**Filter fan for small control cabinets**

**Who needs it**
- Panel builders whose cabinets overheat in dusty, sometimes wet workshops.
- The fan sits low in the cabinet wall and blows in filtered room air. Warm air leaves through a separate exhaust filter.

**Goals**
- Air: at least 20 m³/h free blowing, and 12 m³/h with the exhaust filter.
- Supply: 230 V, 50 Hz, at most 15 W, continuous duty, earthed.
- Fitted from outside by hand, with a push under 100 N.
- Filter changed from outside without tools. The cover comes off with 15 to 40 N.
- A fitter can reverse the flow without new parts.

**Must fit**
- Square cut-out 92 +0.5 mm, in painted steel sheet of 1.2, 1.5, 2.0 or 2.4 mm.
- Some cabinets also have four holes on a 99 mm square for countersunk ST2.9 screws; the unit must accept them.
- Supply cable from below, connected after fitting: three cores up to 2.5 mm², terminals tightened to 0.8 Nm. The cable's weight must not hang on the terminals.
- The cabinet's breaker is 6 A.

**Limits**
- Face: at most 130 mm square, standing at most 6 mm off the wall.
- Depth behind the wall's outer face: at most 60 mm.
- Mass: at most 0.6 kg.

**Environment and safety**
- IP54 from outside; coarse dust filter, class G3.
- −5 to +60 °C.
- No 12 mm finger reaches the blades from either side.
- Mains insulation: 3 mm through air, 4 mm along surfaces.
- Structural plastics to UL 94 V-0.

**Volume and making**
- 50,000 a year.
- We have moulding, sheet-metal, machining and assembly shops, and the usual suppliers of castings, rubber, springs, turned parts, motors, fans and wiring.

## Design

**What has to pass a 92 mm hole**

Everything behind the wall must pass the cut-out, so I choose the fan first. Stock axial fans come in 60, 80 and 92 mm. A 92 mm frame fills the hole and leaves nothing for latches or wires. At equal speed flow goes with the cube of diameter, so a 60 mm fan moves (60/80)³ = 0.42 of what an 80 does. I expect about 24 m³/h from an 80 behind a filter, so the 60 would give about 10. I take a bought 80 x 80 x 38 mm mains fan of 13 W with an aluminium frame. Its heat warms the stream by 13 W / (0.0067 m³/s x 1,200 J/m³K) = 1.6 K.

The fan hangs on a moulded base: a tray 91.6 mm square, which reaches 11 mm behind a 110.1 mm flange outside the wall. A filter mat lies in the tray and a louvred cover closes it. Base and cover are PC-ABS V0, which is tough enough for snap arms. At 50,000 a year both are injection moulded.

**Holding four thicknesses of sheet**

The obvious latch is a tongue rooted at the flange, with its nose just behind the sheet. For the thickest sheet the nose lies only 4.8 mm from the flange. Bending a 1.3 mm tongue by the needed 1.3 mm gives a strain of 1.5 x 1.3 x 1.3 / 4.8² = 11%, and it breaks. Cutting longer tongues out of the tray wall opens a path for water and dust.

So I put the root behind the tray. Webs carry a bar there, and latches point forward from it, outside an unbroken wall. The shortest lever is now 13.7 mm and the strain is 1.5 x 1.33 x 1.3 / 13.7² = 1.4%, against a yield strain of about 4%. The latches stand as struts against the sheet's back.

One latch length cannot serve all sheets. The length that suits 2.4 mm would leave 3.1 mm for the 3 mm gasket on 1.2 mm sheet, which is no squeeze at all. I use three lengths, four of each, with catches 3.3, 3.8 and 4.3 mm behind the flange. The gasket is then left at 2.1, 1.8, 1.8 and 1.9 mm on the four sheets. The noses that suit the sheet overlap it by 1.3 mm in a 92 mm hole, and by 0.6 mm in a 92.5 mm hole with the unit fully off centre. On 2.0 and 2.4 mm sheet the shorter latches stay bent in the hole at 1.2 to 1.3%. They carry nothing there, but a lasting strain of that size can craze PC-ABS, so it needs a long test in the warm.

The gasket is soft closed-cell EPDM foam, 25 kPa at 25% squeeze. Its 1,500 mm² push back with 1,500 x 0.025 = 37 N at that squeeze, and I expect about 50 N at the 40% that the latches allow. The unit's weight adds little: 5.9 N at the mass limit, 30 mm behind the wall, tips the 92 mm frame with 2 N. Four pads 1.5 mm high stop the push at half the gasket's thickness. They also carry the countersunk holes for the optional screws. The gasket is die cut from adhesive sheet, with ears round those holes.

**Air in, splashes out**

Eleven slats fall outward at 30 degrees, at 7.25 mm pitch, above a sloping sill. A straight slat 6.2 mm deep leaves about 2 mm of level sight to the mat. I curve each one below the top one up at the back to a lip, which leaves 0.35 mm; the top slot gets a back wall instead. I stop there on purpose: that gap lets the two mould halves meet between the slats at about 3.6 degrees, so the louvres need no slides. The eleven main slots are about 3.1 mm at their narrowest, so 24 m³/h passes 11 x 3.1 x 84 = 2,860 mm² at 2.3 m/s.

The mat is 5 mm polyester fleece of class G3, die cut. A grid in the tray floor keeps it, and fingers, off the impeller. Flat on that grid, only some 3,200 mm² of mat would work. I raise it 1.6 mm on a ledge and eight narrow ribs, which opens about 6,400 mm² and brings the speed in the mat to 1 m/s.

Water that gets past the lips runs down to the tray's lower corners. The tray wall's draft falls toward the front, and two channels 14 mm wide lead out between cover and flange. At about 40 Pa the fan can lift water 4 mm, so I close the grid for 10 mm above those corners.

**A cover that comes off by hand**

Four hooks, 6.5 x 1.3 mm, snap over 0.25 mm beads in the tray. With a slight preload they bend 0.33 mm, a strain of 1.5 x 1.3 x 0.33 / 8.2² = 1%. Beads this shallow strip off the mould core. The cover's slats work only one way up, so a rib at its lower edge fits a gap in the flange and otherwise stands on it. The same rib stops the fingernail that enters the rim's notch.

**The fan's clamp**

Four M4 x 45 screws run from the tray floor through the fan to a stock wire guard and thin nuts. Plastic under a screw creeps, so 1.5 mm steel sleeves in the floor carry the clamp force. At 0.3 Nm that is 0.3 / (0.2 x 0.004) = 375 N, or 27 MPa in a sleeve. Floor, fan, washer, guard and nut take 43.6 mm and leave two thread pitches standing out. Toothed washers cut the fan's paint and earth the guard.

**Where the terminal goes**

Behind the guard, a 13 mm high terminal would reach about 64 mm behind the wall. Beside the fan there are only 6 mm. The corner pocket between the fan's flanges is free, so I shape a three-pole body for it, and the fan screw passing over its saddle locks it. The body is PA6 V0, moulded. Three inserts sawn from square brass bar take the M3 screws.

A tongue from the body runs down the fan's side, and the installer ties the cable to it. The fan's own leads are 0.5 mm² for line and neutral, which suits the 6 A breaker, and 0.75 mm² for earth. Their PVC is rated for 105 °C because they lie on the warm frame. Two stick-on clips hold line and neutral, one of them close to the solder joints. The earth screw sits between the flanges, so the fan can be turned round with its wiring.

**Assembly**

1. Stick the gasket to the base.
2. Slide the inserts into the terminal body, run in their screws and clamp the leads.
3. On the bench, stick the clips to the fan, set the terminal in its pocket, solder the tabs and screw down the earth lug.
4. Set the wired fan on the base; add sleeves, screws, washers, guard and nuts.
5. Lay in the mat and snap on the cover.
6. Test earth continuity, insulation and current.

**Check against the brief**

- Face: 114 mm square; 130 is allowed. Met.
- Off the wall: 4.8 to 5.1 mm at the latches, and about 5.4 where the base bows; the limit is 6. Met.
- Depth: 53 of at most 60 mm, to the screw tips with the unit pushed home. Met.
- Mass: 0.46 kg against 0.6, of which the fan is 0.34. Met.
- Power: 13 W at 230 V, under the 15 W, continuous. Met by the fan's rating; its frame is earthed through the terminal.
- Air: I expect 24 m³/h free and 14 with the exhaust filter. To be tested.
- Cut-out and sheets: met for all four, including the off-centre case; the latches that stay bent are still to be tested.
- Wall screws on 99 mm: met; the heads lie below the cover's seat.
- Push to fit: estimated at 85 N. To be tested.
- Filter: class G3, changed from outside without tools. Met.
- Cover pull: rigidly rooted hooks would take 2,400 x 6.5 x 1.3³ x 0.33 / (4 x 8.2³) = 5.1 N each to bend, which makes 38 N for the four over 45° beads at a friction of 0.3; the skin yields, so I expect 19 to 26. To be tested.
- Fingers of 12 mm: the widest gap in front of the blades is 7.4 mm in the grid, and the guard's rings are 6.4 mm apart; the wider opening in the guard's middle lies over the fixed motor plate, or over the smooth hub when the fan is turned round. Met.
- Insulation distances: met at the terminal, where the shortest way, from a clamp screw over the rim of its well to the fan screw, is about 5 mm with a 2.5 mm² core clamped. The fan's tabs are the tightest place. To the frame they have about 3 mm through air and 4 mm along their block: just met, with no reserve. From tab to tab the block gives only 3.7 mm: missed by 0.3 mm. The lead hooked round the rear tab's front edge, about 0.9 mm thick, leaves 2.8 mm of air between them: missed as well. Before release the fan must be changed for one with insulated leads instead of tabs, and its maker must confirm the 3 and 4 mm inside it. Where those leads leave the frame, and how they reach the terminal clear of the latches, has to be worked out with that fan. The model still has the fan with tabs.
- Supply: the terminal takes three 2.5 mm² cores in 3.1 mm bores, and the tie carries the cable's weight. The 0.8 Nm is to be tested, since the brass under each bore is only 0.85 mm thick.
- IP54 and −5 to +60 °C: to be tested.
- V-0 plastics: V-0 grades are chosen, but such a rating holds only down to a stated thickness, and the slats' lips thin to 0.6 mm. To be tested.
- Reversal: the fan turns round on the same screws, but the earth lead then clears the latch webs by only 0.1 to 0.2 mm. A quarter turn as well would free it, but would bring the terminal's tongue to a latch bar, with 2 mm between them where a 2.5 mm² core needs about 3.5. A freer run for the earth lead, or another place for its screw, has to be found with the new fan, and the turn then tried.

Two weak spots remain. The latches hold only the top and bottom, so the base bows and the gasket's left and right sides may see only 21 to 28% squeeze. The IP test must settle that; the wall screws pull the corners down to the pads where fitted. And the fan's tabs are bare inside the cabinet, so its door must stay locked while the supply is on. The fan with leads ends this danger too.

design.py (build123d, millimetres) builds the pieces and their assembly, and ends with product, the parts list, where each made piece names the folder of its shop programs. Its other words: bodies: what moves as one, the first standing still; joins: how the copies of a body hold; joints: a tree, each at 0 in the pose drawn; after: joints that move first; holds_by: the pair that keeps a setting, or hand, or load; order: each copy with the way it comes from, and how far; show: about six seconds of the product at work; stands: false if it is held, hung or bolted down; mounted: what a wall, door or bench holds; comes_out: pulls right out; limbs: a latch, tab or flap that bends as part of its piece; yearly: how many are made in a year; spec: the ratings, loads, sizes and flows of such a product; tools: tool points with their payload; harnesses: wires and cables with their ends, holds and runs, cut to length.

FILE: design.py
"""Enclosure filter fan, 114 mm square, 230 V AC. Housing, fan and guard are drawn with z out of the cabinet wall and y up."""
from math import radians, sqrt, tan

from build123d import *


DRAFT, ROOT_R = 1, 0.5

# Cover
FACE, PROUD, CORNER_R, EDGE_R = 114, 4, 5, 2
SKIN, RIM = 1.8, 1.6
FIELD_W, FIELD_TOP = 84.5, 42.4
SLATS, SLAT_PITCH, SLAT_NOSE, SLAT_ANGLE, FIRST_SLAT = 11, 7.25, 1.7, 30, 36.3
SLAT_KNEE, SLAT_R = 4.3, 4  # at this depth a slat curves up to a lip
SLAT_DEPTH, UNDER_KNEE, LIP_T, LIP_H, CHEEK = 6.2, 5.2, 0.6, 1.2, 1.3
SHUT_OFF = 0.35
BAFFLE_DEPTH, BAFFLE_T, BAFFLE_TOP = 2.8, 1, 41.3  # back wall of the top slot
GROOVE_AT, GROOVE_W, GROOVE_FLOOR, GROOVE_DEPTH = 41.7, 1.6, 1, 0.8
LABEL_AT, LABEL_W, LABEL_H, LABEL_DEPTH, LABEL_BEVEL = (23.3, 49), 25, 11, 0.3, 45
NOTCH_W, NOTCH_H = 16, 1.8  # takes a fingernail
KEY_Y, KEY_T = -52, 1  # a rib behind the notch stops the nail, and lets the cover seat only the right way up
DRAIN_X, DRAIN_W, DRAIN_IN_SKIN, DRAIN_IN_FLANGE = 25, 14, 0.85, 0.2  # two channels from the tray's lowest corners out through the rim
HOOK_X, HOOK_Y, HOOK_W, HOOK_T, HOOK_END, CATCH_Z = 37, 43.6, 6.5, 1.3, -7.8, -6
NICK, NICK_L = 0.3, 2.4  # across each hook, for a bead of the tray
PRELOAD = 0.08  # each hook's tip is drawn this far into the tray's wall, which takes up the scatter of the mouldings
SEAT = PROUD - SKIN
SLAT_REAR = PROUD - SLAT_DEPTH
SLOPE = tan(radians(SLAT_ANGLE))
SLAT_Y = [FIRST_SLAT - k * SLAT_PITCH for k in range(SLATS + 1)]  # lower front edges; the last is the sill's

# Base: mates with the square cut-out 92 +0.5 (within IEC 61554, size 96) in sheet of 1.2 to 2.4
CUT_OUT = 92
FLANGE, FLANGE_T = FACE - 2 * RIM - 0.7, 1.2
TRAY, TRAY_R, TRAY_DEPTH, WALL, FLOOR, LEAD_IN = CUT_OUT - 0.4, 3, 10, 1.4, 1.5, 1
BAY_W, BAY_DEPTH, BAY_R, FLARE_Z = 50, 3.4, 1, -1.65  # room for the latches outside the unbroken wall
SHEETS = (1.8, 2.3, 2.8)  # three lengths of latch, each for sheet up to this thickness
LATCH_PITCH, LATCH_W, LATCH_T, LATCH_ROOT, BAR_W, WEB_T = 8.5, 5, 1.3, -17.5, 3.5, 1.5
GRIP, NOSE_LAND, NOSE_RAMP, PILOT = 1.3, 0.5, 5, 0.8  # the nose reaches behind the sheet, the pilot stands in the cut-out
BEAD, BEAD_W, BEAD_LAND, BEAD_RAMP = 0.25, 7, 0.4, 1.2  # catches for the cover's hooks, shallow enough to strip off the core
GRID_RADII, GRID_BAR, SPOKES, SPOKE_W = (5, 14, 22, 30, 39), 1.6, 8, 2.2
WEIR_Y = -34  # the grid is shut below this, so that water leaves by the drains
RIB_H, RIB_T, LEDGE = 1.6, 1.2, 1.4  # hold the mat off the floor, so that all of it passes air
FIX_PITCH, FIX_HOLE, FIX_HEAD, FIX_PAD, PAD_H = 99, 3.1, 6.4, 5, 1.5  # for optional wall screws ISO 7050 ST2.9, countersunk to ISO 15065
PAD_ROOT = 0.6  # a cone at each pad's root backs the countersink, and sinks into the gasket
FLANGE_REAR = SEAT - FLANGE_T
WALL_Z = FLANGE_REAR - PAD_H  # the wall's face, with the unit pushed home
FLOOR_Z = FLOOR - TRAY_DEPTH
MAT_Z = FLOOR_Z + RIB_H
BAY_Y = TRAY / 2 - BAY_DEPTH
FLARE_Y = BAY_Y - 0.15
BEAD_Y = TRAY / 2 - WALL - (SEAT - CATCH_Z) * tan(radians(DRAFT))
LATCH_END = LATCH_ROOT - BAR_W
LATCH_ROW = [((k + 0.5 - len(SHEETS)) * LATCH_PITCH, WALL_Z - sheet) for k, sheet in enumerate(2 * SHEETS)]  # x and z of each catch

MAT_W, MAT_H, MAT_R, MAT_T = 89.5, 82.5, 1.5, 5  # the lips and the tray walls squeeze it a little
GASKET_OUT, GASKET_IN, GASKET_IN_R, EAR_R = 99, CUT_OUT + 0.4, 2, 5.5  # its ears seal round the wall screws
GASKET_T = 3  # free; 1.8 to 2.1 when latched in sheet of 1.2, 1.5, 2 or 2.4

# Fan: the standard 80 mm pattern, four holes on a 71.5 square
FAN, FAN_DEPTH, FAN_PITCH, FAN_HOLE, FAN_FLANGE, FAN_EDGE_R = 80, 38, 71.5, 4.3, 3, 0.6
DUCT_R, MOUTH_R, MOUTH_L, PAD_W, PAD_FLANK, PAD_EDGE, PAD_SUNK = 39.8, 42, 3, 25, 4, 1, 0.3
BORE_R, INLET_R, INLET_L, MOTOR_R, STATOR_R, SHAFT_D, STRUT_W = 38.2, 41, 5, 21, 17, 4, 4
BLADES, BLADE_T, BLADE_H, BLADE_TWIST, TIP_GAP, END_GAP = 5, 2, 24, 55, 0.8, 2
BLOCK_L, BLOCK_W, BLOCK_TOP, BLOCK_Z = 11.6, 22, 44, -17
TAB_L, TAB_W, TAB_T, TAB_HOLE, TAB_HOLE_AT, TAB_R, TAB_Z = 8.4, 4.8, 0.5, 1.8, 5.3, 42.8, (-10, -18.5)
BLOCK_STEP = 1  # under the tabs; they are 3 mm from the frame through air and 4 mm along the block
EARTH_X, EARTH_Z, EARTH_BOSS, EARTH_THREAD, EARTH_L = 20, -22, 7.2, 5.5, 6  # between the flanges, so that the fan can be turned round
LUG_D, LUG_T, LUG_L, BARREL_D, WASHER_T = 8, 0.8, 12, 3.2, 0.5
LUG_TURN = 30  # to the rear, so that the earth lead's slack lies flat behind the clip
LEAD_D, FERRULE_D = 2.3, 1.5  # over a lead's sleeve, and over a ferrule's tube
LEAD_BEND, EARTH_BEND = 8, 9  # the leads are bent this far from their inserts, and the earth lead from its lug
CLIP, CLIP_T, CLIP_MOUTH, LEAD_PITCH = 10, 0.8, 1.5, 2.8
PAD_CLIP_Z, BLOCK_CLIP_Z = -17, BLOCK_Z + (BLOCK_W - CLIP) / 2  # one clip on the fan's upper pad; one on its tab block, which relieves the solder joints
SCREW_D, SCREW_L, NUT_FLATS, NUT_H = 4, 45, 7, 2
SCREW_HEAD, HEAD_H = 7.6, 2.2
SLEEVE_D, SLEEVE_HOLE = 6, 6.1  # steel sleeves take the screws' force through the floor
FAN_REAR = -TRAY_DEPTH - FAN_DEPTH
DIAGONAL = FAN_PITCH / sqrt(2)
EARTH_FACE = Plane((EARTH_X, FAN / 2, EARTH_Z), x_dir=(-1, 0, 0), z_dir=(0, 1, 0)).location

# Finger guard: the stock one for an 80 mm fan
WIRE, EYE_R = 1.6, 3.1
RINGS, KNEE_R, TAIL_L, WELD_SINK = (75, 59, 43, 27), 4, 3.5, 0.3  # inner rings, knees, tails and welds
LEG_L = DIAGONAL - EYE_R - KNEE_R
LEG_START = (DIAGONAL - TAIL_L, -EYE_R, 0)

# Three-pole supply terminal for 2.5 mm2, held in the fan's upper left pocket by the fan screw that lies in its saddle
POLE_PITCH, INSERT_L, INSERT_W, INSERT_H, WIRE_BORE, BORE_Z = 8, 18, 6, 6, 3.1, 2.4
CLAMP_D, CLAMP_L, CLAMP_HEAD, CLAMP_HEAD_H, CLAMP_PITCH, CLAMP_TIP = 3, 6, 4, 1.6, 13.2, 1.5
DOG_D, DOG_L, DOG_R = 2.3, 1.4, 1.5  # the screws' round points reach the floor of the bore
BODY_L, BODY_W, BODY_H, BODY_WALL, BODY_FLOOR, PLAY = 24, 25.6, 12.8, 1.2, 1, 0.1
WELL_D, TOWER_D, FLUTE_L, FLUTE_W, FOOT_X = 4.7, 7.2, 6.6, 1.2, 9  # the wells keep a finger off the screws
FUNNEL_D = 4.8
TONGUE_T, CRANK_R, TIE_GAP = 1.3, 3, 1.5  # the tongue stands off the fan's left pad, so that a tie passes behind it
TIE_X, TIE_SLOT, TIE_NECK, TIE_W, TIE_END = -34, 3.2, 7, 12, -39  # its neck, for a tie 2.5 wide, leaves the supply's cores room to fan out
BODY_R = DUCT_R + PLAY
CRANK_X = BODY_R - sqrt(2) * (FAN / 2 - PAD_SUNK + TIE_GAP + TONGUE_T)
PASS_Z = DIAGONAL - BODY_R
ROOF = BODY_FLOOR + INSERT_H + PLAY + BODY_WALL


def slat_section(y):
    """From the nose over the top to the lip, and back underneath."""
    lip = y + SLAT_PITCH - SHUT_OFF
    return [(y + SLAT_NOSE, PROUD), (y + SLAT_NOSE + SLAT_KNEE * SLOPE, PROUD - SLAT_KNEE), (lip, SLAT_REAR + LIP_T),
            (lip, SLAT_REAR), (lip - LIP_H, SLAT_REAR), (y + UNDER_KNEE * SLOPE, PROUD - UNDER_KNEE), (y, PROUD)]


def knees(sections):
    return sections.vertices().filter_by(lambda v: abs(v.Y - PROUD + SLAT_KNEE) < 0.01)


def baffle_section():
    """The first slat, whose lip is the back wall of the top slot."""
    front, rear = PROUD - BAFFLE_DEPTH, PROUD - BAFFLE_DEPTH - BAFFLE_T
    return [(FIRST_SLAT + SLAT_NOSE, PROUD), (FIRST_SLAT + SLAT_NOSE + BAFFLE_DEPTH * SLOPE, front), (BAFFLE_TOP, front),
            (BAFFLE_TOP, rear), (FIRST_SLAT + (PROUD - rear) * SLOPE, rear), (FIRST_SLAT, PROUD)]


def slot_mouths():
    """The part of each slot that is drafted toward the front; the rest is drafted toward the rear."""
    with BuildPart() as mouths:
        with BuildSketch(Plane.YZ) as slots:
            for above, below in zip(SLAT_Y, SLAT_Y[1:]):
                Polygon((above, PROUD), *slat_section(below)[:3], align=None)
            fillet(knees(slots), SLAT_R)
            Polygon((FIELD_TOP, PROUD), *baffle_section()[:3], (FIELD_TOP, SEAT), align=None)
        extrude(amount=(FIELD_W + CHEEK / 2) / 2, both=True)
    return mouths.part


def drains():
    """The cover's share of both channels, from under the sill out through the rim."""
    with BuildPart() as channels:
        with BuildSketch(), Locations((0, SLAT_Y[-1])), GridLocations(2 * DRAIN_X, 0, 2, 1):
            Rectangle(DRAIN_W, FACE / 2 + SLAT_Y[-1] + RIM, align=(Align.CENTER, Align.MAX))
        extrude(amount=SEAT + DRAIN_IN_SKIN, taper=DRAFT)
    return channels.part


def make_cover():
    with BuildPart() as slot_ends:
        add(slot_mouths())
        with BuildSketch(Plane.XY.offset(PROUD)):
            Rectangle(FIELD_W, FACE)
        extrude(amount=-SLAT_DEPTH, taper=DRAFT * 0.6, mode=Mode.SUBTRACT)
    with BuildPart() as grooves:
        with BuildSketch(Plane.XZ.offset(GROOVE_AT - GROOVE_W / 2)):
            for x in (-GROOVE_AT, GROOVE_AT):
                Polygon((x - GROOVE_W / 2, PROUD), (x - GROOVE_FLOOR / 2, PROUD - GROOVE_DEPTH),
                        (x + GROOVE_FLOOR / 2, PROUD - GROOVE_DEPTH), (x + GROOVE_W / 2, PROUD), align=None)
        extrude(amount=FACE / 4)
    with BuildPart() as hook:  # it presses on the tray's wall, with a nick for the bead and a bevel at its tip
        with BuildSketch(Plane.XY.offset(SEAT)), Locations((0, HOOK_Y)):
            Rectangle(HOOK_W, HOOK_T)
        extrude(amount=HOOK_END - SEAT, taper=DRAFT / 2)
        with Locations((0, HOOK_Y, HOOK_END)):
            Box(HOOK_W - NICK, BEAD_Y + PRELOAD - HOOK_Y, CATCH_Z - HOOK_END, align=(Align.CENTER, Align.MIN, Align.MIN))
        with BuildSketch(Plane.YZ):
            low, high = BEAD_Y + PRELOAD - NICK, BEAD_Y + PRELOAD + NICK
            Polygon((low, CATCH_Z + NICK), (high, CATCH_Z - NICK), (high, CATCH_Z + NICK_L), (low, CATCH_Z + NICK_L - NICK), align=None)
            Polygon((low - PRELOAD, HOOK_END), (high, HOOK_END), (high, HOOK_END + 2 * BEAD_RAMP), align=None)
        extrude(amount=HOOK_W, both=True, mode=Mode.SUBTRACT)
    with BuildPart() as cover:
        with BuildSketch():
            RectangleRounded(FACE, FACE, CORNER_R)
        extrude(amount=PROUD, taper=DRAFT)
        fillet(cover.edges().group_by(Axis.Z)[-1], EDGE_R)
        with BuildSketch():
            RectangleRounded(FACE - 2 * RIM, FACE - 2 * RIM, CORNER_R - RIM)
        extrude(amount=SEAT, taper=DRAFT, mode=Mode.SUBTRACT)
        fillet(cover.faces().filter_by(Plane.XY).sort_by(Axis.Z)[1].edges(), ROOT_R)
        # louvre field: window, cheeks, slats and sill
        with Locations((0, FIELD_TOP, 0)):
            Box(FIELD_W, FIELD_TOP - SLAT_Y[-1] - SLAT_NOSE, 2 * PROUD, align=(Align.CENTER, Align.MAX, Align.MIN), mode=Mode.SUBTRACT)
        with BuildSketch(Plane.XY.offset(SEAT)):
            with GridLocations(FIELD_W + CHEEK, 0, 2, 1):
                Rectangle(CHEEK, 2 * FIELD_TOP + 1)
        extrude(amount=SLAT_REAR - SEAT, taper=DRAFT)
        with BuildSketch(Plane.YZ) as slats:
            for y in SLAT_Y[1:]:
                Polygon(*slat_section(y), align=None)
            fillet(knees(slats), SLAT_R)
            Polygon(*baffle_section(), align=None)
        extrude(amount=(FIELD_W + CHEEK / 2) / 2, both=True)
        add(slot_ends.part)
        # grooves round the corner fields, label recess, notch, drains
        with PolarLocations(0, 4):
            add(grooves.part, mode=Mode.SUBTRACT)
        with BuildSketch(Plane.XY.offset(PROUD)), Locations(LABEL_AT):
            Rectangle(LABEL_W, LABEL_H)
        extrude(amount=-LABEL_DEPTH, taper=LABEL_BEVEL, mode=Mode.SUBTRACT)
        with Locations((0, -FACE / 2, 0)):
            Box(NOTCH_W, 4 * RIM, 2 * NOTCH_H, mode=Mode.SUBTRACT)
        add(drains(), mode=Mode.SUBTRACT)
        # key and four hooks
        with BuildSketch(Plane.XY.offset(SEAT)), Locations((0, KEY_Y)):
            Rectangle(NOTCH_W, KEY_T)
        extrude(amount=-SEAT, taper=DRAFT / 2)
        with PolarLocations(0, 2), GridLocations(2 * HOOK_X, 0, 2, 1):
            add(hook.part)
    return cover.part


def tray_outline(inset=0):
    with BuildSketch() as outline:
        RectangleRounded(TRAY - 2 * inset, TRAY - 2 * inset, TRAY_R - inset)
        with GridLocations(0, TRAY, 1, 2):
            Rectangle(BAY_W + 2 * inset, 2 * (BAY_DEPTH + inset), mode=Mode.SUBTRACT)
        fillet([v for v in outline.vertices() if abs(v.X) < BAY_W / 2 + inset + BAY_R], BAY_R)
    return outline.sketch


def flare_section(y, front):
    """The tray's upper and lower walls open out at the slats' angle, to clear the sill."""
    mouth = y + (front - FLARE_Z) * SLOPE
    return (-y, FLARE_Z), (y, FLARE_Z), (mouth, front), (-mouth, front)


def tray_room():
    with BuildPart() as room:
        with BuildSketch(Plane.XY.offset(SEAT)):
            add(tray_outline(WALL))
        extrude(amount=FLOOR_Z - SEAT, taper=DRAFT)
        fillet(room.edges().group_by(Axis.Z)[0], ROOT_R)
        with BuildSketch(Plane.YZ):
            Polygon(*flare_section(FLARE_Y - WALL, SEAT), align=None)
        extrude(amount=HOOK_X, both=True)
    return room.part


def latch_back(z):
    """The inner face of the latches and of their bar, which is drafted."""
    return TRAY / 2 - LATCH_T - (z - LATCH_END) * tan(radians(DRAFT / 2)), z


def wall_latches():
    """Webs carry a bar behind the tray. From it six latches point forward, and stand as struts against the back of the sheet."""
    y, root, reach, tip = TRAY / 2, BAY_Y - WALL / 3, CUT_OUT / 2 + GRIP, LATCH_END - LEAD_IN / 2
    with BuildPart() as latches:
        with BuildSketch(Plane.XY.offset(FLANGE_REAR)), Locations((0, root)), GridLocations(LATCH_PITCH, 0, len(LATCH_ROW) + 1, 1):
            Rectangle(WEB_T, y - 0.15 - root, align=(Align.CENTER, Align.MIN))
        extrude(amount=tip - FLANGE_REAR, taper=DRAFT / 2)
        with BuildSketch(Plane.YZ):
            Polygon(latch_back(LATCH_ROOT), latch_back(LATCH_END), (y, LATCH_END), (y, LATCH_ROOT), align=None)
        extrude(amount=len(SHEETS) * LATCH_PITCH, both=True)
        with BuildSketch(Plane.YZ):  # the rear end is pointed, to find the cut-out
            Polygon((y, tip + 2 * LEAD_IN), (y - LEAD_IN, tip), (y, tip), align=None)
            Polygon((root, -TRAY_DEPTH), (root, tip), (y - 2 * LEAD_IN, tip), align=None)
        extrude(amount=TRAY / 2, both=True, mode=Mode.SUBTRACT)
        for x, catch in LATCH_ROW:
            with BuildSketch(Plane.YZ.offset(x)):
                Polygon(latch_back(catch + PILOT), latch_back(LATCH_ROOT), (y, LATCH_ROOT), (y, catch - NOSE_LAND - NOSE_RAMP),
                        (reach, catch - NOSE_LAND), (reach, catch), (y, catch), (y, catch + PILOT), align=None)
            extrude(amount=LATCH_W / 2, both=True)
    return latches.part


def make_base():
    with BuildPart() as bead:  # a gentle ramp in, 45 degrees out
        with BuildSketch(Plane.YZ):
            crest, root = BEAD_Y - BEAD, BEAD_Y + BEAD
            Polygon((crest, CATCH_Z + BEAD), (root, CATCH_Z - BEAD), (root, CATCH_Z + BEAD + BEAD_LAND + BEAD_RAMP), (crest, CATCH_Z + BEAD + BEAD_LAND), align=None)
        extrude(amount=BEAD_W / 2, both=True)
    with BuildPart() as lead_in:
        with BuildSketch(Plane.XY.offset(-TRAY_DEPTH)):
            RectangleRounded(CUT_OUT - 3 * LEAD_IN, CUT_OUT - 3 * LEAD_IN, TRAY_R - LEAD_IN)
        extrude(amount=TRAY_DEPTH + SEAT, taper=-40)
    with BuildPart() as base:
        with BuildSketch(Plane.XY.offset(FLANGE_REAR)):
            add(tray_outline())
        extrude(amount=-TRAY_DEPTH - FLANGE_REAR, taper=DRAFT)
        add(lead_in.part, mode=Mode.INTERSECT)
        with BuildSketch(Plane.XY.offset(FLANGE_REAR)):
            RectangleRounded(FLANGE, FLANGE, CORNER_R - RIM)
        extrude(amount=FLANGE_T)
        fillet(base.edges().group_by(Axis.Z)[-1], ROOT_R)
        with BuildSketch(Plane.YZ):
            Polygon(*flare_section(FLARE_Y, FLANGE_REAR), align=None)
        extrude(amount=HOOK_X, both=True)
        with PolarLocations(0, 2):
            add(wall_latches())
        add(tray_room(), mode=Mode.SUBTRACT)
        with PolarLocations(0, 2), GridLocations(2 * HOOK_X, 0, 2, 1):
            add(bead.part)
        # drains, and the gap for the cover's key
        with Locations((0, -BAY_Y + WALL, SEAT)), GridLocations(2 * DRAIN_X, 0, 2, 1):
            Box(DRAIN_W, FLANGE / 2, 2 * DRAIN_IN_FLANGE, align=(Align.CENTER, Align.MAX, Align.CENTER), mode=Mode.SUBTRACT)
        with BuildSketch(Plane.XY.offset(FLANGE_REAR)), Locations((0, KEY_Y + KEY_T)):
            RectangleRounded(NOTCH_W + 2 * KEY_T, NOTCH_W, KEY_T, align=(Align.CENTER, Align.MAX))
        extrude(amount=FLANGE_T, mode=Mode.SUBTRACT)
        # support grid
        with BuildSketch(Plane.XY.offset(FLOOR_Z)):
            for inner, outer in zip(GRID_RADII[-2::-1], GRID_RADII[:0:-1]):
                Circle(outer - GRID_BAR / 2)
                Circle(inner + GRID_BAR / 2, mode=Mode.SUBTRACT)
            with PolarLocations(0, SPOKES // 2, angular_range=180):
                Rectangle(FAN, SPOKE_W, mode=Mode.SUBTRACT)
            with Locations((0, WEIR_Y)):
                Rectangle(FAN, FAN, align=(Align.CENTER, Align.MAX), mode=Mode.SUBTRACT)
        extrude(amount=-FLOOR, taper=DRAFT, mode=Mode.SUBTRACT)
        with Locations((0, 0, FLOOR_Z)), GridLocations(FAN_PITCH, FAN_PITCH, 2, 2):
            Hole(SLEEVE_HOLE / 2, FLOOR)
        # the mat lies on a ledge all round and on a rib along each spoke
        with BuildSketch(Plane.XY.offset(FLOOR_Z)):
            Rectangle(MAT_W, MAT_H)
            Rectangle(MAT_W - 2 * LEDGE, MAT_H - 2 * LEDGE, mode=Mode.SUBTRACT)
            with PolarLocations(0, SPOKES // 2, angular_range=180):
                Rectangle(MAT_W, RIB_T)
            Rectangle(MAT_W, MAT_H, mode=Mode.INTERSECT)
        extrude(amount=RIB_H)
        # pads that stop on the wall, with holes for wall screws
        with Locations((0, 0, WALL_Z)), GridLocations(FIX_PITCH, FIX_PITCH, 2, 2):
            Cylinder(FIX_PAD / 2, PAD_H, align=(Align.CENTER, Align.CENTER, Align.MIN))
        with Locations((0, 0, FLANGE_REAR)), GridLocations(FIX_PITCH, FIX_PITCH, 2, 2):
            Cone(FIX_PAD / 2, FIX_PAD / 2 + PAD_ROOT, PAD_ROOT, align=(Align.CENTER, Align.CENTER, Align.MAX))
        with Locations((0, 0, SEAT)), GridLocations(FIX_PITCH, FIX_PITCH, 2, 2):
            CounterSinkHole(FIX_HOLE / 2, FIX_HEAD / 2, SEAT - WALL_Z, 90)
    return base.part


def make_mat():
    with BuildPart() as mat:
        with BuildSketch():
            RectangleRounded(MAT_W, MAT_H, MAT_R)
        extrude(amount=MAT_T)
    return mat.part


def gasket_corners():
    """The outer edge, as x, y and radius of each corner."""
    near, far = FIX_PITCH / 2 - EAR_R, FIX_PITCH / 2 + EAR_R
    side = [(GASKET_OUT / 2, near, 1), (far, near, EAR_R - 1.5)]
    ear = [*side, (far, far, EAR_R), *[(y, x, r) for x, y, r in side[::-1]]]
    half = ear + [(-y, x, r) for x, y, r in ear]
    return half + [(-x, -y, r) for x, y, r in half]


def make_gasket():
    with BuildPart() as gasket:
        with BuildSketch():
            with BuildLine():
                FilletPolyline([corner[:2] for corner in gasket_corners()], radius=[corner[2] for corner in gasket_corners()], close=True)
            make_face()
            RectangleRounded(GASKET_IN, GASKET_IN, GASKET_IN_R, mode=Mode.SUBTRACT)
            with GridLocations(FIX_PITCH, FIX_PITCH, 2, 2):
                Circle(FIX_PAD / 2, mode=Mode.SUBTRACT)
        extrude(amount=GASKET_T)
    return gasket.part


def make_sleeve():
    with BuildPart() as sleeve:
        with BuildSketch():
            Circle(SLEEVE_D / 2)
            Circle(FAN_HOLE / 2, mode=Mode.SUBTRACT)
        extrude(amount=FLOOR)
    return sleeve.part


def make_fan_frame():
    with BuildPart() as bore:
        with BuildSketch(Plane.XZ):
            Polygon((0, 0), (0, -FAN_DEPTH), (INLET_R, -FAN_DEPTH), (BORE_R, INLET_L - FAN_DEPTH), (BORE_R, -INLET_L), (INLET_R, 0), align=None)
        revolve()
        Box(2 * BORE_R + 1, 2 * BORE_R + 1, 3 * FAN_DEPTH, mode=Mode.INTERSECT)
    between = FAN_DEPTH - 2 * FAN_FLANGE
    with BuildPart() as frame:
        with BuildSketch(Plane.XY, Plane.XY.offset(FAN_FLANGE - FAN_DEPTH)):
            RectangleRounded(FAN, FAN, (FAN - FAN_PITCH) / 2)
        extrude(amount=-FAN_FLANGE)
        ends = frame.edges().group_by(Axis.Z)
        fillet(ends[0] + ends[-1], FAN_EDGE_R)
        with BuildSketch(Plane.XZ), Locations((0, -FAN_DEPTH / 2)):
            h = between / 2
            Polygon((0, h), (0, -h), (MOUTH_R, -h), (DUCT_R, MOUTH_L - h), (DUCT_R, h - MOUTH_L), (MOUTH_R, h), align=None)
        revolve()
        Box(FAN, FAN, 3 * FAN_DEPTH, mode=Mode.INTERSECT)
        # side pads with a raised edge
        with BuildSketch(Plane.XY.offset(-FAN_FLANGE)), PolarLocations(FAN / 2, 4):
            Polygon((0, -PAD_W / 2), (0, PAD_W / 2), (-PAD_FLANK, PAD_W / 2 + PAD_FLANK), (-PAD_FLANK, -PAD_W / 2 - PAD_FLANK), align=None)
        extrude(amount=-between)
        with Locations((0, 0, -FAN_DEPTH / 2)), PolarLocations(FAN / 2, 4):
            Box(2 * PAD_SUNK, PAD_W - 2 * PAD_EDGE, between, mode=Mode.SUBTRACT)
        with Locations(EARTH_FACE):
            Cylinder(EARTH_BOSS / 2, 2 * EARTH_THREAD, align=(Align.CENTER, Align.CENTER, Align.MAX))
            Cylinder(SCREW_D / 2, 2 * EARTH_THREAD, mode=Mode.SUBTRACT)
        add(bore.part, mode=Mode.SUBTRACT)
        # struts, motor plate and stator
        with BuildSketch(Plane.XY.offset(-FAN_DEPTH)):
            Circle(MOTOR_R)
            with PolarLocations(0, 2, 45, 180):
                Rectangle(2 * MOUTH_R, STRUT_W)
        extrude(amount=FAN_FLANGE)
        with Locations((0, 0, -FAN_DEPTH / 2 - END_GAP)):
            Cylinder(STATOR_R, between - 2 * END_GAP)
        Cylinder(SHAFT_D / 2, 2 * (FAN_DEPTH - FAN_FLANGE), mode=Mode.SUBTRACT)
        with GridLocations(FAN_PITCH, FAN_PITCH, 2, 2):
            Hole(FAN_HOLE / 2)
    return frame.part


def make_impeller():
    hub_l = FAN_DEPTH - FAN_FLANGE - 2 * END_GAP
    z = -END_GAP - (hub_l + BLADE_H) / 2
    with BuildSketch(Plane.XY.offset(z)) as section:
        with Locations((MOTOR_R - 1, 0)):
            Rectangle(BORE_R - TIP_GAP - MOTOR_R + 1, BLADE_T, align=(Align.MIN, Align.CENTER))
    blade = Solid.extrude_linear_with_rotation(section.face().moved(Pos(0, 0, z)), (0, 0, z), (0, 0, BLADE_H), -BLADE_TWIST)
    down = (Align.CENTER, Align.CENTER, Align.MAX)
    with BuildPart() as impeller:
        with Locations((0, 0, -END_GAP)):
            Cylinder(MOTOR_R, hub_l, align=down)
        fillet(impeller.edges().sort_by(Axis.Z)[-1], 3)
        with Locations((0, 0, -3 * END_GAP)):
            Cylinder(STATOR_R + 0.4, hub_l, align=down, mode=Mode.SUBTRACT)
            Cylinder(SHAFT_D / 2 - 0.02, hub_l - 3, align=down)
        with PolarLocations(0, BLADES):
            add(blade)
    return impeller.part


def make_tab_block():
    """Stands on the duct, with x outward."""
    with BuildPart() as block:
        with Locations((BLOCK_TOP, 0, BLOCK_Z)):
            Box(BLOCK_TOP - BORE_R, BLOCK_L, BLOCK_W, align=(Align.MAX, Align.CENTER, Align.CENTER))
        with Locations((BORE_R, -BLOCK_STEP, BLOCK_Z)):
            Box(DUCT_R + BLOCK_STEP / 2 - BORE_R, BLOCK_L, BLOCK_W, align=(Align.MIN, Align.CENTER, Align.CENTER))
        Cylinder(DUCT_R, 2 * FAN_DEPTH, mode=Mode.SUBTRACT)
        with Locations((BLOCK_TOP, 0, BLOCK_Z - BLOCK_W / 2 + 2)):
            Box(2, BLOCK_L - 2, 2, mode=Mode.SUBTRACT)
    return block.part


def make_tab():
    """Flat tab 4.8 x 0.5 with a solder hole and a notch."""
    with BuildPart() as tab:
        with BuildSketch(Plane.YZ):
            Rectangle(TAB_L, TAB_W, align=(Align.MAX, Align.CENTER))
            with Locations((-TAB_HOLE_AT, 0)):
                Circle(TAB_HOLE / 2, mode=Mode.SUBTRACT)
            with Locations((TAB_HOLE - TAB_L, -TAB_W / 2)):
                RegularPolygon(0.8, 4, mode=Mode.SUBTRACT)
        extrude(amount=TAB_T / 2, both=True)
    return tab.part


def make_guard():
    """Four rings welded on two vees, each with a hairpin eye at both ends."""
    with BuildPart() as leg:
        with BuildLine() as path:
            wire = PolarLine(LEG_START, TAIL_L, 0)
            for radius, turn, length in ((EYE_R, 180, LEG_L), (KNEE_R, -90, LEG_L), (EYE_R, 180, TAIL_L)):
                bend = JernArc(wire @ 1, wire % 1, radius, turn)
                wire = PolarLine(bend @ 1, length, direction=bend % 1)
        with BuildSketch(Plane(LEG_START, z_dir=(1, 0, 0))):
            Circle(WIRE / 2)
        sweep(path=path.line)
    with BuildPart() as guard:
        with PolarLocations(0, 2, 45):
            add(leg.part)
        with Locations((0, 0, WELD_SINK - WIRE)):
            for diameter in RINGS:
                Torus(diameter / 2, WIRE / 2)
    return guard.part


def terminal_cells():
    """Three tunnels for the inserts, open toward the fan's leads."""
    with BuildPart() as cells:
        with BuildSketch(Plane.YZ.offset(-INSERT_L / 2)), Locations((0, BODY_FLOOR)), GridLocations(POLE_PITCH, 0, 3, 1):
            Rectangle(INSERT_W + PLAY, INSERT_H + PLAY, align=(Align.CENTER, Align.MIN))
        extrude(amount=(INSERT_L + BODY_L) / 2, taper=-DRAFT / 2)
    return cells.part


def terminal_funnels():
    """They lead the supply's cores into the bores."""
    with BuildPart() as funnels:
        with Locations(Plane.YZ.offset(-BODY_L / 2)), Locations((0, BODY_FLOOR + BORE_Z)), GridLocations(POLE_PITCH, 0, 3, 1):
            Cone(FUNNEL_D / 2, WIRE_BORE / 2 - PLAY, (BODY_L - INSERT_L) / 2, align=(Align.CENTER, Align.CENTER, Align.MIN))
    return funnels.part


def terminal_tongue():
    """Lies under the supply's cores and is cranked down the fan's side, where the installer ties the cable to its neck."""
    root, shoulder = -FOOT_X - BODY_WALL, TIE_X + TIE_SLOT
    with BuildPart() as tongue:
        with BuildSketch(Plane.XZ):
            with BuildLine():
                FilletPolyline((root, 0), (CRANK_X, 0), (TIE_END, TIE_END - CRANK_X), radius=CRANK_R)
                offset(amount=TONGUE_T, side=Side.LEFT)
            make_face()
        extrude(amount=BODY_W / 2, both=True)
        with BuildSketch():
            edge = [(root, BODY_W / 2), (CRANK_X, BODY_W / 2), (shoulder, TIE_W / 2), (TIE_END, TIE_W / 2)]
            Polygon(*edge, *[(x, -y) for x, y in edge[::-1]], align=None)
            with Locations((TIE_X, 0)), GridLocations(0, TIE_NECK + TIE_W, 1, 2):
                RectangleRounded(TIE_SLOT, TIE_W, ROOT_R, mode=Mode.SUBTRACT)
        extrude(amount=TIE_END, mode=Mode.INTERSECT)
    return tongue.part


def make_terminal_body():
    with BuildPart() as body:
        with BuildSketch(Plane.XZ):
            Rectangle(BODY_L, ROOF, align=(Align.CENTER, Align.MIN))
            with GridLocations(2 * FOOT_X + BODY_WALL, 0, 2, 1):  # feet on the duct
                Rectangle(BODY_WALL, BODY_R - sqrt(BODY_R**2 - FOOT_X**2), align=(Align.CENTER, Align.MAX))
        extrude(amount=BODY_W / 2, both=True)
        add(terminal_tongue())
        with BuildSketch(Plane.XY.offset(ROOF)):
            RectangleRounded(CLAMP_PITCH + TOWER_D, 2 * POLE_PITCH + TOWER_D, TOWER_D / 2 - 0.5)
        extrude(amount=BODY_H - ROOF, taper=DRAFT)
        with BuildSketch(Plane.XY.offset(ROOF)), GridLocations(CLAMP_PITCH + TOWER_D, POLE_PITCH, 2, 2):
            SlotOverall(2 * FLUTE_L, FLUTE_W)
        extrude(amount=BODY_H - ROOF, taper=-DRAFT, mode=Mode.SUBTRACT)
        with Locations((0, 0, ROOF / 2)), GridLocations(CLAMP_PITCH, POLE_PITCH, 2, 3):
            Cone(WELL_D / 2 - 0.05, WELL_D / 2 + 0.1, BODY_H - ROOF / 2, align=(Align.CENTER, Align.CENTER, Align.MIN), mode=Mode.SUBTRACT)
        with BuildSketch(Plane.XZ), Locations((0, PASS_Z)):  # saddle for the fan screw
            r, lean = SCREW_D / 2 + PLAY, BODY_H * tan(radians(DRAFT))
            Circle(r)
            Polygon((-r, 0), (r, 0), (r + lean, BODY_H), (-r - lean, BODY_H), align=None)
        extrude(amount=BODY_W / 2, both=True, mode=Mode.SUBTRACT)
        add([terminal_cells(), terminal_funnels()], mode=Mode.SUBTRACT)
    return body.part


def make_terminal_insert():
    with BuildPart() as insert:
        Box(INSERT_L, INSERT_W, INSERT_H, align=(Align.CENTER, Align.CENTER, Align.MIN))
        with Locations((0, 0, BORE_Z)):
            Cylinder(WIRE_BORE / 2, INSERT_L, rotation=(0, 90, 0), mode=Mode.SUBTRACT)
        with Locations((0, 0, INSERT_H)), GridLocations(CLAMP_PITCH, 0, 2, 1):
            Hole(CLAMP_D / 2, INSERT_H - BORE_Z)
    return insert.part


def make_fan_screw():
    with BuildPart() as screw:
        with BuildSketch(Plane.XZ):
            r, crown, brim = SCREW_D / 2, (1.55, HEAD_H), (SCREW_HEAD / 2, 0.35)
            with BuildLine():
                Polyline(crown, (0, HEAD_H), (0, -SCREW_L), (r - 0.45, -SCREW_L), (r, 0.45 - SCREW_L), (r, 0), (SCREW_HEAD / 2, 0), brim)
                RadiusArc(crown, brim, SCREW_D)
            make_face()
        revolve()
        with BuildSketch(Plane.XY.offset(HEAD_H)):
            RegularPolygon(1.25, 6, major_radius=False)
        extrude(amount=-1.3, mode=Mode.SUBTRACT)
    return screw.part


def make_nut():
    r, corner = NUT_FLATS / 2, NUT_FLATS / 2 + 0.65
    with BuildPart() as nut:
        with BuildSketch(Plane.XZ):
            Polygon((SCREW_D / 2, 0), (r, 0), (corner, 0.5), (corner, NUT_H - 0.5), (r, NUT_H), (SCREW_D / 2, NUT_H), align=None)
        revolve()
        with BuildSketch():
            RegularPolygon(r, 6, major_radius=False)
        extrude(amount=NUT_H, mode=Mode.INTERSECT)
    return nut.part


def make_pan_screw(d, length, head, height):
    with BuildPart() as screw:
        with BuildSketch(Plane.XZ):
            tip = 0.12 * d
            Polygon((0, -length), (d / 2 - tip, -length), (d / 2, tip - length), (d / 2, 0), (head / 2, 0), (head / 2, height), (0, height), align=None)
        revolve()
        fillet(screw.edges().sort_by(Axis.Z)[-1], height / 2)
        with Locations((0, 0, height)), PolarLocations(0, 2, angular_range=180):
            Box(d, d / 5, height, mode=Mode.SUBTRACT)
    return screw.part


def make_terminal_screw():
    with BuildPart() as screw:
        with Locations((0, 0, DOG_R - CLAMP_L)):
            Sphere(DOG_R)
        Cylinder(DOG_D / 2, 3 * CLAMP_L, mode=Mode.INTERSECT)
        add(make_pan_screw(CLAMP_D, CLAMP_L - DOG_L, CLAMP_HEAD, CLAMP_HEAD_H))
    return screw.part


def make_lock_washer():
    with BuildPart() as washer:
        with BuildSketch():
            Circle(LUG_D / 2)
            Circle(FAN_HOLE / 2, mode=Mode.SUBTRACT)
            with PolarLocations(LUG_D / 2, 8):
                Rectangle(2, 1, mode=Mode.SUBTRACT)
        extrude(amount=WASHER_T)
    return washer.part


def make_earth_lug():
    with BuildPart() as lug:
        with BuildSketch():
            Circle(LUG_D / 2)
            Rectangle(LUG_L, BARREL_D / 2, align=(Align.MIN, Align.CENTER))
            Circle(FAN_HOLE / 2, mode=Mode.SUBTRACT)
        extrude(amount=LUG_T)
        with BuildSketch(Plane.YZ.offset(LUG_L)), Locations((0, BARREL_D / 2 + 0.1)):
            Circle(BARREL_D / 2)
            Circle(BARREL_D / 2 - LUG_T, mode=Mode.SUBTRACT)
        extrude(amount=-LUG_L / 2)
    return lug.part


def make_cable_clip():
    """Sticks on with x outward; two sleeved leads are pushed under its arm from the rear, each into a seat of its own."""
    with BuildPart() as clip:
        Box(CLIP_T, CLIP, CLIP, align=(Align.MIN, Align.CENTER, Align.CENTER))
        with BuildSketch(Plane.XZ) as arm:
            Rectangle(LEAD_D + 2 * CLIP_T, LEAD_PITCH + LEAD_D + 2 * CLIP_T, align=(Align.MIN, Align.CENTER))
            fillet(arm.vertices().group_by(Axis.X)[-1], LEAD_D / 2)
            with Locations((CLIP_T + LEAD_D / 2, 0)), GridLocations(0, LEAD_PITCH, 1, 2):
                Circle(LEAD_D / 2, mode=Mode.SUBTRACT)
            with Locations((CLIP_T, LEAD_PITCH / 2)):
                Rectangle(CLIP_MOUTH, CLIP, align=(Align.MIN, Align.MAX), mode=Mode.SUBTRACT)
        extrude(amount=CLIP / 4, both=True)
    return clip.part

# Places
ON_WALL = Plane((0, PROUD, FACE / 2), x_dir=(1, 0, 0), z_dir=(0, -1, 0)).location
ON_FLOOR = ON_WALL * Pos(0, 0, -TRAY_DEPTH)
BEHIND_FAN = ON_WALL * Pos(0, 0, FAN_REAR)
ON_BLOCK = ON_FLOOR * Rot(0, 0, 45)
ON_TABS = [ON_BLOCK * Pos(TAB_R, -BLOCK_L / 2, z) for z in TAB_Z]
ON_TERMINAL = ON_FLOOR * Plane((-BODY_R / sqrt(2), BODY_R / sqrt(2), -FAN_DEPTH / 2), x_dir=(1, 1, 0), z_dir=(-1, 1, 0)).location
ON_POLES = [ON_TERMINAL * Pos(0, k * POLE_PITCH, BODY_FLOOR) for k in (-1, 0, 1)]  # line, neutral, earth
ON_FERRULES = [pole * Pos(INSERT_L / 2, 0, BORE_Z - (WIRE_BORE - FERRULE_D) / 2) for pole in ON_POLES]
ON_EARTH = ON_FLOOR * EARTH_FACE
ON_LUG = ON_EARTH * Pos(0, 0, WASHER_T) * Rot(0, 0, -LUG_TURN)
ON_CLIPS = [ON_FLOOR * Rot(0, 0, 90) * Pos(FAN / 2 - PAD_SUNK, 0, PAD_CLIP_Z), ON_BLOCK * Pos(BLOCK_TOP, 0, BLOCK_CLIP_Z)]
ON_WASHERS = BEHIND_FAN * Pos(0, 0, -WASHER_T)
CORNERS = GridLocations(FAN_PITCH, FAN_PITCH, 2, 2).locations

if __name__ == "__main__":
    tab, insert, clamp_screw, clip = make_tab(), make_terminal_insert(), make_terminal_screw(), make_cable_clip()
    screw, sleeve, nut, washer = make_fan_screw(), make_sleeve(), make_nut(), make_lock_washer()
    assembly = Compound(children=[
        ON_WALL * make_base(),  # Base-1
        ON_WALL * make_cover(),  # Cover-1
        ON_WALL * Pos(0, 0, MAT_Z) * make_mat(),  # Filter mat-1
        ON_WALL * Pos(0, 0, FLANGE_REAR - GASKET_T) * make_gasket(),  # Gasket-1
        ON_FLOOR * make_fan_frame(),  # Fan frame-1
        ON_FLOOR * make_impeller(),  # Fan impeller-1
        ON_BLOCK * make_tab_block(),  # Fan tab block-1
        *[place * tab for place in ON_TABS],  # Fan tab
        ON_WASHERS * Pos(0, 0, -WIRE / 2) * make_guard(),  # Finger guard-1
        *[ON_FLOOR * corner * sleeve for corner in CORNERS],  # Sleeve
        *[ON_WALL * corner * Pos(0, 0, FLOOR_Z) * screw for corner in CORNERS],  # Fan screw
        *[ON_WASHERS * corner * Pos(0, 0, -WIRE) * Rot(180, 0, 0) * nut for corner in CORNERS],  # Nut
        ON_TERMINAL * make_terminal_body(),  # Terminal body-1
        *[pole * insert for pole in ON_POLES],  # Terminal insert
        *[pole * Pos(side * CLAMP_PITCH / 2, 0, CLAMP_TIP + CLAMP_L) * clamp_screw for pole in ON_POLES for side in (-1, 1)],  # Terminal screw
        *[place * washer for place in [*[ON_WASHERS * corner for corner in CORNERS], ON_EARTH]],  # Lock washer
        ON_LUG * make_earth_lug(),  # Earth lug-1
        ON_EARTH * Pos(0, 0, WASHER_T + LUG_T) * make_pan_screw(SCREW_D, EARTH_L, 8, 3.1),  # Earth screw-1
        *[place * clip for place in ON_CLIPS],  # Cable clip
    ])


def point(place, *at):
    return [round(v, 2) for v in (place * Pos(*at)).position]


def way(place, *along):
    return point(Pos(-place.position) * place, *along)


def pole_end(k):
    """An insulated ferrule (DIN 46228-4, 6 long) under the pole's inner screw, clamped before the terminal is set on the fan."""
    return {"on": f"Terminal insert-{k}", "by": "ferrule", "at": point(ON_FERRULES[k - 1], 0, 0, 0), "out": ALONG_POLE, "after": f"Terminal screw-{2 * k}"}


def tab_end(k, lean):
    """Hooked round the web in front of the tab's hole and soldered lead-free; the lead leans toward its seat in the clip."""
    tab = ON_TABS[k - 1]
    return {"on": f"Fan tab-{k}", "by": "solder", "at": point(tab, TAB_T / 2, -TAB_HOLE_AT, (TAB_HOLE + TAB_W) / 4), "out": way(tab, 0.7, 1, lean)}


def clip_hold(k, side):
    clip = ON_CLIPS[k - 1]
    return {"by": f"Cable clip-{k}", "at": point(clip, CLIP_T + LEAD_D / 2, 0, side * LEAD_PITCH / 2), "along": way(clip, 0, -1, 0)}


def limb(name, copy, corner, opposite, root, axis, bend):
    box = [list(map(min, corner, opposite)), list(map(max, corner, opposite))]
    return {"name": name, "of": copy, "box": box, "at": point(ON_WALL, *root), "axis": axis, "range": [0, bend]}


def copies(name, count):
    return [f"{name}-{k + 1}" for k in range(count)]


FAN_UNIT = "axial fan 80 x 80 x 38, 230 V AC 13 W, impedance protected"
FRONT, REAR, ABOVE, ALONG_POLE, ABOVE_POLE = [0, -1, 0], [0, 1, 0], [0, 0, 1], [1, 0, 1], [-1, 0, 1]
LEVELS = {"upper": 1, "lower": -1}
SIDES = {f"{level} {side}": (x, y) for level, y in LEVELS.items() for side, x in (("left", -1), ("right", 1))}
HOOK_BEND, LATCH_BEND = 4.9, 6.2  # degrees that free a hook from its bead, and that bring a nose inside the cut-out
HOOKS = [limb(f"{name} hook", "Cover-1", (x * (HOOK_X - HOOK_W / 2 - 0.2), y * (HOOK_Y - HOOK_T / 2 - 0.2), HOOK_END - 1), (x * (HOOK_X + HOOK_W / 2 + 0.2), y * (HOOK_Y + HOOK_T), SEAT - 0.8),
              (x * HOOK_X, y * HOOK_Y, SEAT - 0.8), [-y, 0, 0], HOOK_BEND) for name, (x, y) in SIDES.items()]
LATCHES = [limb(f"{level} latch {k}", "Base-1", (y * (x - LATCH_W / 2 - 0.4), y * (BAY_Y + 1), LATCH_ROOT + 0.1), (y * (x + LATCH_W / 2 + 0.4), y * (CUT_OUT / 2 + 2 * GRIP), catch + PILOT + 0.2),
                (y * x, y * (TRAY - LATCH_T) / 2, LATCH_ROOT), [y, 0, 0], LATCH_BEND) for level, y in LEVELS.items() for k, (x, catch) in enumerate(LATCH_ROW, 1)]
HOOKS_BENT = {hook["name"]: HOOK_BEND for hook in HOOKS}
LATCHES_BENT = {latch["name"]: LATCH_BEND for latch in LATCHES}
BEND_L, BEND_N, BEND_PE = [point(ferrule, LEAD_BEND, 0, 0) for ferrule in ON_FERRULES]

product = {
    "name": "Enclosure filter fan 114 mm, 230 V AC",
    "yearly": 50000,
    "pieces": {
        "Base": {"folder": "base", "material": "PC-ABS V0", "finish": "#cbc7c2 plastic"},
        "Cover": {"folder": "cover", "material": "PC-ABS V0", "finish": "#cbc7c2 plastic"},
        "Filter mat": {"folder": "filter_mat", "material": "felt", "finish": "white felt"},  # bonded polyester fleece, class G3
        "Gasket": {"folder": "gasket", "material": "foam", "finish": "black rubber"},  # self-adhesive closed-cell EPDM, soft: 25 kPa at 25 % (ASTM D1056 2A1)
        "Fan frame": {"bought": FAN_UNIT, "material": "aluminium A380", "finish": "#2e2b2a paint", "grams": 245,  # with stator and bearings
                      "threads": [{"male": False, "d": SCREW_D, "pitch": 0.7, "from": point(EARTH_FACE, 0, 0, 0), "to": point(EARTH_FACE, 0, 0, -EARTH_THREAD)}]},
        "Fan impeller": {"bought": FAN_UNIT, "material": "PBT-GF30 V0", "finish": "black plastic", "grams": 90},  # with its steel rotor and shaft
        "Fan tab block": {"bought": FAN_UNIT, "material": "PBT-GF30 V0", "finish": "black plastic", "grams": 2},
        "Fan tab": {"bought": FAN_UNIT, "material": "brass C260", "finish": "brass", "grams": 0.2},
        "Finger guard": {"bought": f"wire finger guard for {FAN} mm fans", "material": "mild steel S235", "finish": "chrome", "grams": 14},
        "Sleeve": {"bought": f"steel spacer sleeve {FAN_HOLE} x {SLEEVE_D} x {FLOOR}", "material": "free-cutting steel 11SMnPb30", "finish": "zinc steel", "grams": 0.2},
        "Fan screw": {"bought": f"ISO7380 M{SCREW_D}x{SCREW_L}", "finish": "zinc steel"},
        "Nut": {"bought": f"ISO4035 M{SCREW_D}", "finish": "zinc steel"},  # set to 0.3 Nm with a drop of thread lock
        "Terminal body": {"folder": "terminal_body", "material": "PA6 V0", "finish": "white plastic"},
        "Terminal insert": {"folder": "terminal_insert", "material": "brass C360", "finish": "nickel"},
        "Terminal screw": {"bought": f"terminal screw M{CLAMP_D}x{CLAMP_L}, class 8.8, small head, round dog point", "material": "bolt steel 23MnB4", "finish": "zinc steel", "grams": 0.4,
                           "threads": [{"male": True, "d": CLAMP_D, "pitch": 0.5, "from": [0, 0, 0], "to": [0, 0, DOG_L - CLAMP_L]}]},
        "Lock washer": {"bought": "toothed lock washer DIN 6797 A 4.3", "material": "spring steel", "finish": "zinc steel", "grams": 0.1},  # bites through the fan's paint, to earth frame and guard
        "Earth lug": {"bought": "crimp ring terminal DIN 46234 4-1", "material": "copper", "finish": "tin", "grams": 0.6},
        "Earth screw": {"bought": f"ISO7045 M{SCREW_D}x{EARTH_L}", "finish": "zinc steel"},
        "Cable clip": {"bought": f"self-adhesive twin cable clip {CLIP} x {CLIP}", "material": "PA6 V0", "finish": "black plastic", "grams": 0.2},  # heat-stabilised, with acrylic adhesive for 105 C
    },
    "bodies": {"frame": ["Base-1"], "impeller": ["Fan impeller-1"], "cover": ["Cover-1"], "mat": ["Filter mat-1"]},
    "joins": [["Gasket-1", "Base-1", "glue"], ["Cable clip-1", "Fan frame-1", "glue"], ["Cable clip-2", "Fan tab block-1", "glue"]],
    "joints": [
        {"name": "fan", "type": "hinge", "on": "frame", "moves": "impeller", "at": point(ON_FLOOR, 0, 0, -FAN_DEPTH / 2), "axis": REAR},
        {"name": "cover", "type": "slide", "on": "frame", "moves": "cover", "at": point(ON_WALL, 0, 0, 0), "axis": FRONT, "range": [0, 90],
         "comes_out": True, "holds_by": ["Cover-1", "Base-1"], "after": HOOKS_BENT},  # the beads bend the hooks as the cover is pulled or pushed
        {"name": "mat", "type": "slide", "on": "frame", "moves": "mat", "at": point(ON_WALL, 0, 0, MAT_Z), "axis": FRONT, "range": [0, 70],
         "comes_out": True, "after": {**HOOKS_BENT, "cover": 90}},
    ],
    "limbs": [*HOOKS, *LATCHES],
    "harnesses": [{  # the supply cable is the installer's: it takes the poles' outer screws, and is tied to the terminal's tongue
        "name": "Fan leads", "after": "@terminal",
        "ends": {"pole L": pole_end(1), "pole N": pole_end(2), "pole PE": pole_end(3),
                 "tab L": tab_end(1, -0.3), "tab N": tab_end(2, 0.9),  # the tabs stay bare
                 "earth": {"on": "Earth screw-1", "drawn": "Earth lug-1", "by": f"ring M{SCREW_D}", "after": "Earth screw-1",
                           "at": point(ON_LUG, LUG_L, 0, BARREL_D / 2 + PLAY), "out": way(ON_LUG, 1, 0, 0)}},
        "holds": {"pad L": clip_hold(1, 1), "pad N": clip_hold(1, -1), "block L": clip_hold(2, 1), "block N": clip_hold(2, -1)},
        "runs": [  # dressed flat on the fan, clear of the latches' bar and of the cut-out's edge as the unit is pushed in
            {"via": ["pole L", 23, BEND_L, "pad L"], "cover": "sleeve", "dressed": True},
            {"via": ["pole N", 22, BEND_N, "pad N"], "cover": "sleeve", "dressed": True},
            {"via": ["pad L", 36, "block L", 11, "tab L"], "cover": "sleeve"},
            {"via": ["pad N", 36, "block N", 12, "tab N"], "cover": "sleeve"},
            {"via": ["pole PE", 33, BEND_PE, point(ON_LUG, LUG_L + EARTH_BEND, 0, LUG_T), "earth"], "dressed": True}],
        "wires": [["L", "pole L.1", "tab L.1", "0.5 mm2 brown", 0.1],  # wires and sleeves are PVC for 300 V and 105 C; the cabinet's breaker has 6 A at most
                  ["N", "pole N.1", "tab N.1", "0.5 mm2 blue", 0.1],
                  ["PE", "pole PE.1", "earth.1", "0.75 mm2 green-yellow"]],
    }],
    "order": [
        {"put": ["Base-1"]},
        {"put": ["Gasket-1"], "from": REAR, "travel": 30},
        {"group": "terminal", "steps": [
            {"put": ["Terminal body-1"]},
            {"put": copies("Terminal insert", 3), "from": ALONG_POLE, "travel": 25},
            {"put": copies("Terminal screw", 6), "from": ABOVE_POLE, "travel": 14}]},
        {"group": "wired fan", "steps": [
            {"put": ["Fan frame-1", "Fan impeller-1", "Fan tab block-1", *copies("Fan tab", 2)]},
            {"put": ["Cable clip-1"], "from": ABOVE, "travel": 10},
            {"put": ["Cable clip-2"], "from": way(ON_BLOCK, 1, 0, 0), "travel": 15},
            {"put": ["@terminal"], "from": ABOVE_POLE, "travel": 35},  # its three leads keep it in the pocket until the fan screw goes in
            {"put": ["Lock washer-5"], "from": ABOVE, "travel": 10},
            {"put": ["Earth lug-1"], "from": ABOVE, "travel": 10},
            {"put": ["Earth screw-1"], "from": ABOVE, "travel": 12}]},
        {"put": ["@wired fan"], "from": REAR, "travel": 20},
        {"put": copies("Sleeve", 4), "from": FRONT, "travel": 15},
        {"put": copies("Fan screw", 4), "from": FRONT, "travel": 60},
        {"put": copies("Lock washer", 4), "from": REAR, "travel": 10},
        {"put": ["Finger guard-1"], "from": REAR, "travel": 15},
        {"put": copies("Nut", 4), "from": REAR, "travel": 10},
        {"put": ["Filter mat-1"], "from": FRONT, "travel": 15},
        {"put": ["Cover-1"], "from": FRONT, "travel": 15},
    ],
    "show": [
        {"move": LATCHES_BENT, "seconds": 0.3},
        {"move": {**dict.fromkeys(LATCHES_BENT, 0), **HOOKS_BENT}, "seconds": 0.2},
        {"move": {"cover": 90}, "seconds": 0.8},
        {"move": {"mat": 70}, "seconds": 0.6},
        {"move": {"fan": 1080}, "seconds": 2.2, "steady": True},
        {"move": {"mat": 0}, "seconds": 0.6},
        {"move": {"cover": 0}, "seconds": 0.8},
        {"move": dict.fromkeys(HOOKS_BENT, 0), "seconds": 0.2},
        {"move": {"fan": 1440}, "seconds": 0.7, "steady": True},
    ],
    "stands": False,
    "mounted": ["Base-1"],
    "spec": {
        "size": [FACE, PROUD - FLOOR_Z + SCREW_L, FACE], "grams": 460, "volts": 230, "watts": 13, "amps": 0.1, "hz": 50, "watts_lost": 13,
        "ip": 54,  # outside the cabinet only; inside it the fan's tabs lie bare, and the cabinet's breaker is the fuse
        "mates": [["Base-1", "meter 96", point(ON_WALL, 0, 0, WALL_Z), REAR], ["Base-1", f"holes {FIX_PITCH}"]],
        "flows": [{"of": "air", "bar": 0.0004, "in": point(ON_WALL, 0, SLAT_Y[5] - 2, PROUD - 1), "out": point(BEHIND_FAN, 0, 34, 1)}],
        "swap": {"pull": FRONT, "grip": "Cover-1", "release": "snap", "live": False, "tools": False},
    },
}
